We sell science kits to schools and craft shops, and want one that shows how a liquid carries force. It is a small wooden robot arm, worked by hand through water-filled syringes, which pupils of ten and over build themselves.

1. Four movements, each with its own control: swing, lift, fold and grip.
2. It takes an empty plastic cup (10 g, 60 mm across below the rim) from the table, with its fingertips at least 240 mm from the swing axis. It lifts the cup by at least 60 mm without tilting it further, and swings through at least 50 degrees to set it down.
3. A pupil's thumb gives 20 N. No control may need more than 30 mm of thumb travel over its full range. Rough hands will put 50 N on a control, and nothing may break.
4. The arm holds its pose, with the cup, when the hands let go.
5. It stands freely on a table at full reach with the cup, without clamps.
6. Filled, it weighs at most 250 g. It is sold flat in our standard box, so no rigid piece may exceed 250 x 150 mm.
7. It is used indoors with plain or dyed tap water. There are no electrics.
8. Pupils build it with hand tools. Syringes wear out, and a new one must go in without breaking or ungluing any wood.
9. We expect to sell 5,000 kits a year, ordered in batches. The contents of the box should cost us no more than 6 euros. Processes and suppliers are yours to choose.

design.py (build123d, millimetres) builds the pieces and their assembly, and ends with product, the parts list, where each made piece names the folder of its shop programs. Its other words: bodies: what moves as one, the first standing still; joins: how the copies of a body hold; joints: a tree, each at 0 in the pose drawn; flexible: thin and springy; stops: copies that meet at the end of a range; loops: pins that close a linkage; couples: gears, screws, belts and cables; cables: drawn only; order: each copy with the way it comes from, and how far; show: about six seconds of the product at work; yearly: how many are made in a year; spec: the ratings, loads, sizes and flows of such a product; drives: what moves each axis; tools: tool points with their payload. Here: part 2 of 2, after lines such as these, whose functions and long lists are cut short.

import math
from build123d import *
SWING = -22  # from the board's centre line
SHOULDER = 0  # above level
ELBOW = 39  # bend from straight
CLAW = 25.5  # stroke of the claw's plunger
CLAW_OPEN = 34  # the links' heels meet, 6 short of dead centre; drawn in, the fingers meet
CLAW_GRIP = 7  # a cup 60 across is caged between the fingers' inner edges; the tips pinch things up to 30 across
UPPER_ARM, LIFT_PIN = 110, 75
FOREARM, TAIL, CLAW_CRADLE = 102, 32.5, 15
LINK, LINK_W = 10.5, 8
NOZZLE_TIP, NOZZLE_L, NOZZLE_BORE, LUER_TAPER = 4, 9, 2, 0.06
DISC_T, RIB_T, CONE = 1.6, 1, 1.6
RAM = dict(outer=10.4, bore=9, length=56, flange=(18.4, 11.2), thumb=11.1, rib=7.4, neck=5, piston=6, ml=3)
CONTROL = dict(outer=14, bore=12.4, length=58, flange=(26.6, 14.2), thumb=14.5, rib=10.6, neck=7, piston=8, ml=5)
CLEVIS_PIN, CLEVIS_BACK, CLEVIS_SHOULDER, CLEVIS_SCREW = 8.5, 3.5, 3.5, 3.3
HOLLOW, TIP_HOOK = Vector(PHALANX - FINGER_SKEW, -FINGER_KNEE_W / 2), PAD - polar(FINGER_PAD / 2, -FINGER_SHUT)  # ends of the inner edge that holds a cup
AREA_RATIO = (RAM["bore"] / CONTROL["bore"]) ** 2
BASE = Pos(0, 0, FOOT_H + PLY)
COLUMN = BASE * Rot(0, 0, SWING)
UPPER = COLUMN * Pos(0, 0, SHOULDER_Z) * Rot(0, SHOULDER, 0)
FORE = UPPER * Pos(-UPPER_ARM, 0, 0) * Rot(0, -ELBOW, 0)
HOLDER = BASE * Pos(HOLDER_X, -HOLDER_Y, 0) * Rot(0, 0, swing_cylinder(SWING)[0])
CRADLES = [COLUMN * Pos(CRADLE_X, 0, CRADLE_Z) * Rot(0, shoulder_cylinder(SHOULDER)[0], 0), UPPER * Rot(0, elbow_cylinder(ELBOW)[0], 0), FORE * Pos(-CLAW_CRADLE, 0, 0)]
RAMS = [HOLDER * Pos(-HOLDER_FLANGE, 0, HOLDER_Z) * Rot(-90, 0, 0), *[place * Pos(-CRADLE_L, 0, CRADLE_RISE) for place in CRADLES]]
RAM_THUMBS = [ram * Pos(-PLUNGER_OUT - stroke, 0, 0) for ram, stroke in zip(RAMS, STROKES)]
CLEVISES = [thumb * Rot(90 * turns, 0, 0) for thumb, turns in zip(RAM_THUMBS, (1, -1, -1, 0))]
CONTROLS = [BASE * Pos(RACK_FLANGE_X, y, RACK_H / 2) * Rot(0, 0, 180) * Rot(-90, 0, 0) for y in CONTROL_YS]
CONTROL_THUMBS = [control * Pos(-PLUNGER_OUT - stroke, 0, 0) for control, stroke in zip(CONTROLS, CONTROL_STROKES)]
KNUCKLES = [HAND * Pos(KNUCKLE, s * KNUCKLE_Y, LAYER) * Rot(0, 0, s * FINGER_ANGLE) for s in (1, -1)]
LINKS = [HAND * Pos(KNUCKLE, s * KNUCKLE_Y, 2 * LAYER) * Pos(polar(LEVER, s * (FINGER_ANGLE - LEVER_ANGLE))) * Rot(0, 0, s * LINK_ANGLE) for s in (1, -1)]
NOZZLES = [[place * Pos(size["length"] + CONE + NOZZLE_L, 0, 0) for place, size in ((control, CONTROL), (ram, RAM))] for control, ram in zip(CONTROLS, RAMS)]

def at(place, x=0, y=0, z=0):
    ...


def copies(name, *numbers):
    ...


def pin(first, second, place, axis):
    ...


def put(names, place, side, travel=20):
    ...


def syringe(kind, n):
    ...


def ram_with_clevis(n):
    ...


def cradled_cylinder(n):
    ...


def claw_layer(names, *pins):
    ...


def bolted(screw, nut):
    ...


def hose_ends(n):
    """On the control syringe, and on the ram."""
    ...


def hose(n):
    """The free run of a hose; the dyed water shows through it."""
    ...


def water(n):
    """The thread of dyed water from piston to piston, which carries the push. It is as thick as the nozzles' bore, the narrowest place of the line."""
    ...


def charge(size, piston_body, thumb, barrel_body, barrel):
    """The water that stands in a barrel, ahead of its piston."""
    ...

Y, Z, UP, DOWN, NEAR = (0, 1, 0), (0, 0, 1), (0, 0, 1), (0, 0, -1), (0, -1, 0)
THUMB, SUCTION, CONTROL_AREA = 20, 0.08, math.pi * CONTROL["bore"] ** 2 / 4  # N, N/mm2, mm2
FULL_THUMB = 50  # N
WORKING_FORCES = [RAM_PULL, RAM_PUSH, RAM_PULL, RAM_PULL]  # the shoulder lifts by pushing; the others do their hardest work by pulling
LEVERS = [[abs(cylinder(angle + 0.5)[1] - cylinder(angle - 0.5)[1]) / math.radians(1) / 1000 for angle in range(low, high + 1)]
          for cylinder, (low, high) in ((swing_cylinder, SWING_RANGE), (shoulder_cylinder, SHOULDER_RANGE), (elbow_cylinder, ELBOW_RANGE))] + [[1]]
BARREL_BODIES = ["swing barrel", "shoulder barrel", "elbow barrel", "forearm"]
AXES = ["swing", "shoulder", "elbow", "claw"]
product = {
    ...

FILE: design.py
    "loops": [
        pin("swing rod", "column", CLEVISES[0] * Pos(-CLEVIS_PIN, 0, 0), Z),
        pin("shoulder rod", "upper arm", UPPER * Pos(-LIFT_PIN, 0, 0), Y),
        pin("elbow rod", "forearm", FORE * Pos(TAIL, 0, 0), Y),
        *[pin(f"link {n}", "claw rod", place * Pos(LINK, 0, 0), Z) for n, place in enumerate(LINKS, 1)],
    ],
    "couples": [{"follows": f"{axis} control", "drive": ram, "ratio": -AREA_RATIO, "cable": True}
                for axis, ram in zip(AXES, ("swing ram", "shoulder ram", "elbow ram", "claw"))],
    # Rated at the shortest lever of the range, peak at the longest.
    # The controller is a hand. The pistons' drag holds a pose, at the shoulder with the friction washer
    "drives": [{"joint": axis, "by": [f"Ram barrel-{n}", f"Ram plunger-{n}"], "rated": round(force * min(levers), 2), "peak": round(force * max(levers), 2), "speed": speed}
               for n, (axis, force, levers, speed) in enumerate(zip(AXES, WORKING_FORCES, LEVERS, (60, 45, 50, 40)), 1)],
    "tools": [{"on": "Finger-1", "at": at(KNUCKLES[0], *TIP_HOOK), "payload_kg": 0.01}],  # a plastic cup hangs behind the tips
    # There are no electrics. Four closed lines without valves, at 1.7 bar under a thumb's 20 N, supply the drives:
    # control syringe 1 (nearest) feeds the swing ram, 2 the shoulder ram, 3 the elbow ram and 4 the claw ram.
    "cables": [*map(hose, range(4)), *map(water, range(4)),
               *[charge(CONTROL, f"{axis} thumb", thumb, "base", barrel) for axis, thumb, barrel in zip(AXES, CONTROL_THUMBS, CONTROLS)],
               *[charge(RAM, f"{axis} rod", thumb, body, barrel) for axis, thumb, body, barrel in zip(AXES, RAM_THUMBS, BARREL_BODIES, RAMS)]],
    "order": [
        {"put": ["Baseboard-1"]},
        put(copies("Rubber foot", 1, 2, 3, 4), BASE, DOWN),
        # The rack
        put(["Rack rib-1", *copies("Rack end", 1, 2)], BASE, UP),
        put(copies("Rack screw", 1, 2), BASE, DOWN),
        {"group": "controls", "steps": [{"put": ["Rack wall-1"]}, *[put(syringe("Control", n), BASE, (1, 0, 0), 60) for n in (1, 2, 3, 4)]]},
        put(["@controls"], BASE, UP, 30),
        put(["Rack lid-1"], BASE, UP),
        put(copies("Rack screw", 3, 4), BASE, UP),
        # The turntable, set to run free while its nut lies open, and the column
        put(["Slip disc-1"], BASE, UP), put(["Small screw-1"], BASE, UP),
        {"group": "centre pin", "steps": [{"put": ["Centre screw-1"]}, put(["Nylon washer-1"], BASE, UP)]},
        put(["@centre pin"], BASE, DOWN),
        put(["Under disc-1"], BASE, UP), put(["Turntable-1"], BASE, UP), put(["Lock nut-7"], BASE, UP),
        {"group": "column", "steps": [{"put": ["Column foot-1"]}, put(copies("Column side", 1, 2), COLUMN, (1, 0, 0), 25)]},
        put(["@column"], BASE, UP),
        put(copies("Small screw", 2, 3), BASE, UP),
        put(["Column collar-1"], COLUMN, (-1, 0, 0)),
        # The swing cylinder
        {"group": "swing cylinder", "steps": [
            *ram_with_clevis(1), put(["Holder ring-1"], HOLDER, (1, 0, 0), 65), put(["Holder bottom-1"], BASE, DOWN),
            put(["Holder top-1"], BASE, UP), put(copies("Holder screw", 1, 2), BASE, UP), put(["Holder pad-1"], BASE, DOWN)]},
        put(["Crank pad-1"], BASE, UP),
        put(["@swing cylinder"], BASE, UP, 25),
        put(["Crank screw-1"], BASE, UP), put(["Rack screw-5"], BASE, DOWN),
        # Shoulder and elbow cylinders, and the upper arm
        cradled_cylinder(2), put(["@shoulder cylinder"], CRADLES[0], (-1, 0, 0), 30), *bolted("Short cross screw-1", "Lock nut-4"),
        cradled_cylinder(3), put(["@elbow cylinder"], BASE, UP, 30),
        {"group": "near side", "steps": [{"put": ["Upper arm side-1"]}, put(["Long cross screw-1"], COLUMN, NEAR, 40)]},
        put(["@near side"], COLUMN, NEAR, 40),
        put(["Upper arm stop side-1"], COLUMN, Y), put(["Friction washer-1"], COLUMN, Y), put(["Lock nut-1"], COLUMN, Y, 10),
        *bolted("Long cross screw-2", "Lock nut-2"),
        # Forearm and claw; each lock nut at a pivot is run down and eased until its joint turns
        cradled_cylinder(4),
        {"group": "forearm", "steps": [
            {"put": ["Forearm side-1"]}, put(["Forearm spacer-1"], FORE, Y), put(["Forearm side-2"], FORE, Y), put(["Palm-1"], FORE, (-1, 0, 0)),
            *claw_layer(copies("Finger", 1, 2), 1, 2), *claw_layer(copies("Claw link", 1, 2), 3, 4), *claw_layer(["@claw cylinder"], 5, 6),
            *bolted("Short cross screw-3", "Lock nut-6")]},
        put(["@forearm"], FORE, (-1, 0, 0), 60),
        *bolted("Long cross screw-3", "Lock nut-3"), *bolted("Short cross screw-2", "Lock nut-5"),
        # Each hose is pushed onto its ram, filled and bled with the ram out, and then pushed onto its shut control syringe
        *[put([end], tip, (1, 0, 0), 10) for n in (1, 2, 3, 4) for end, tip in zip(hose_ends(n)[::-1], NOZZLES[n - 1][::-1])],
    ],
    "show": [{"move": {axis: value - drawn for axis, value, drawn in zip(AXES, pose, (SWING, SHOULDER, ELBOW, CLAW))}, "seconds": seconds} for *pose, seconds in (
        (SWING, 20, ELBOW, CLAW_OPEN, 0.7), (-38, 4, 29, CLAW_OPEN, 0.9), (-38, 4, 29, CLAW_GRIP, 0.7), (-38, 48, 84, CLAW_GRIP, 1.1),
        (23, 48, 84, CLAW_GRIP, 1.1), (23, 4, 29, CLAW_GRIP, 1), (23, 4, 29, CLAW_OPEN, 0.7), (SWING, SHOULDER, ELBOW, CLAW, 1))],
    "spec": {
        "grams": 195,
        "loads": [*[{"in": barrel, "bar": round(10 * THUMB / CONTROL_AREA, 1)} for barrel in ("Control barrel-1", "Ram barrel-1")],
                  {"on": "Control barrel-2", "newtons": FULL_THUMB, "way": [-1, 0, 0], "at": at(CONTROLS[1])}],
        "flows": [{"of": "water", "bar": round(10 * THUMB / CONTROL_AREA, 1), "in": at(control, CONTROL["length"] + CONE), "out": at(ram, RAM["length"] + CONE), "bore": NOZZLE_BORE}
                  for control, ram in zip(CONTROLS, RAMS)],
    },
}
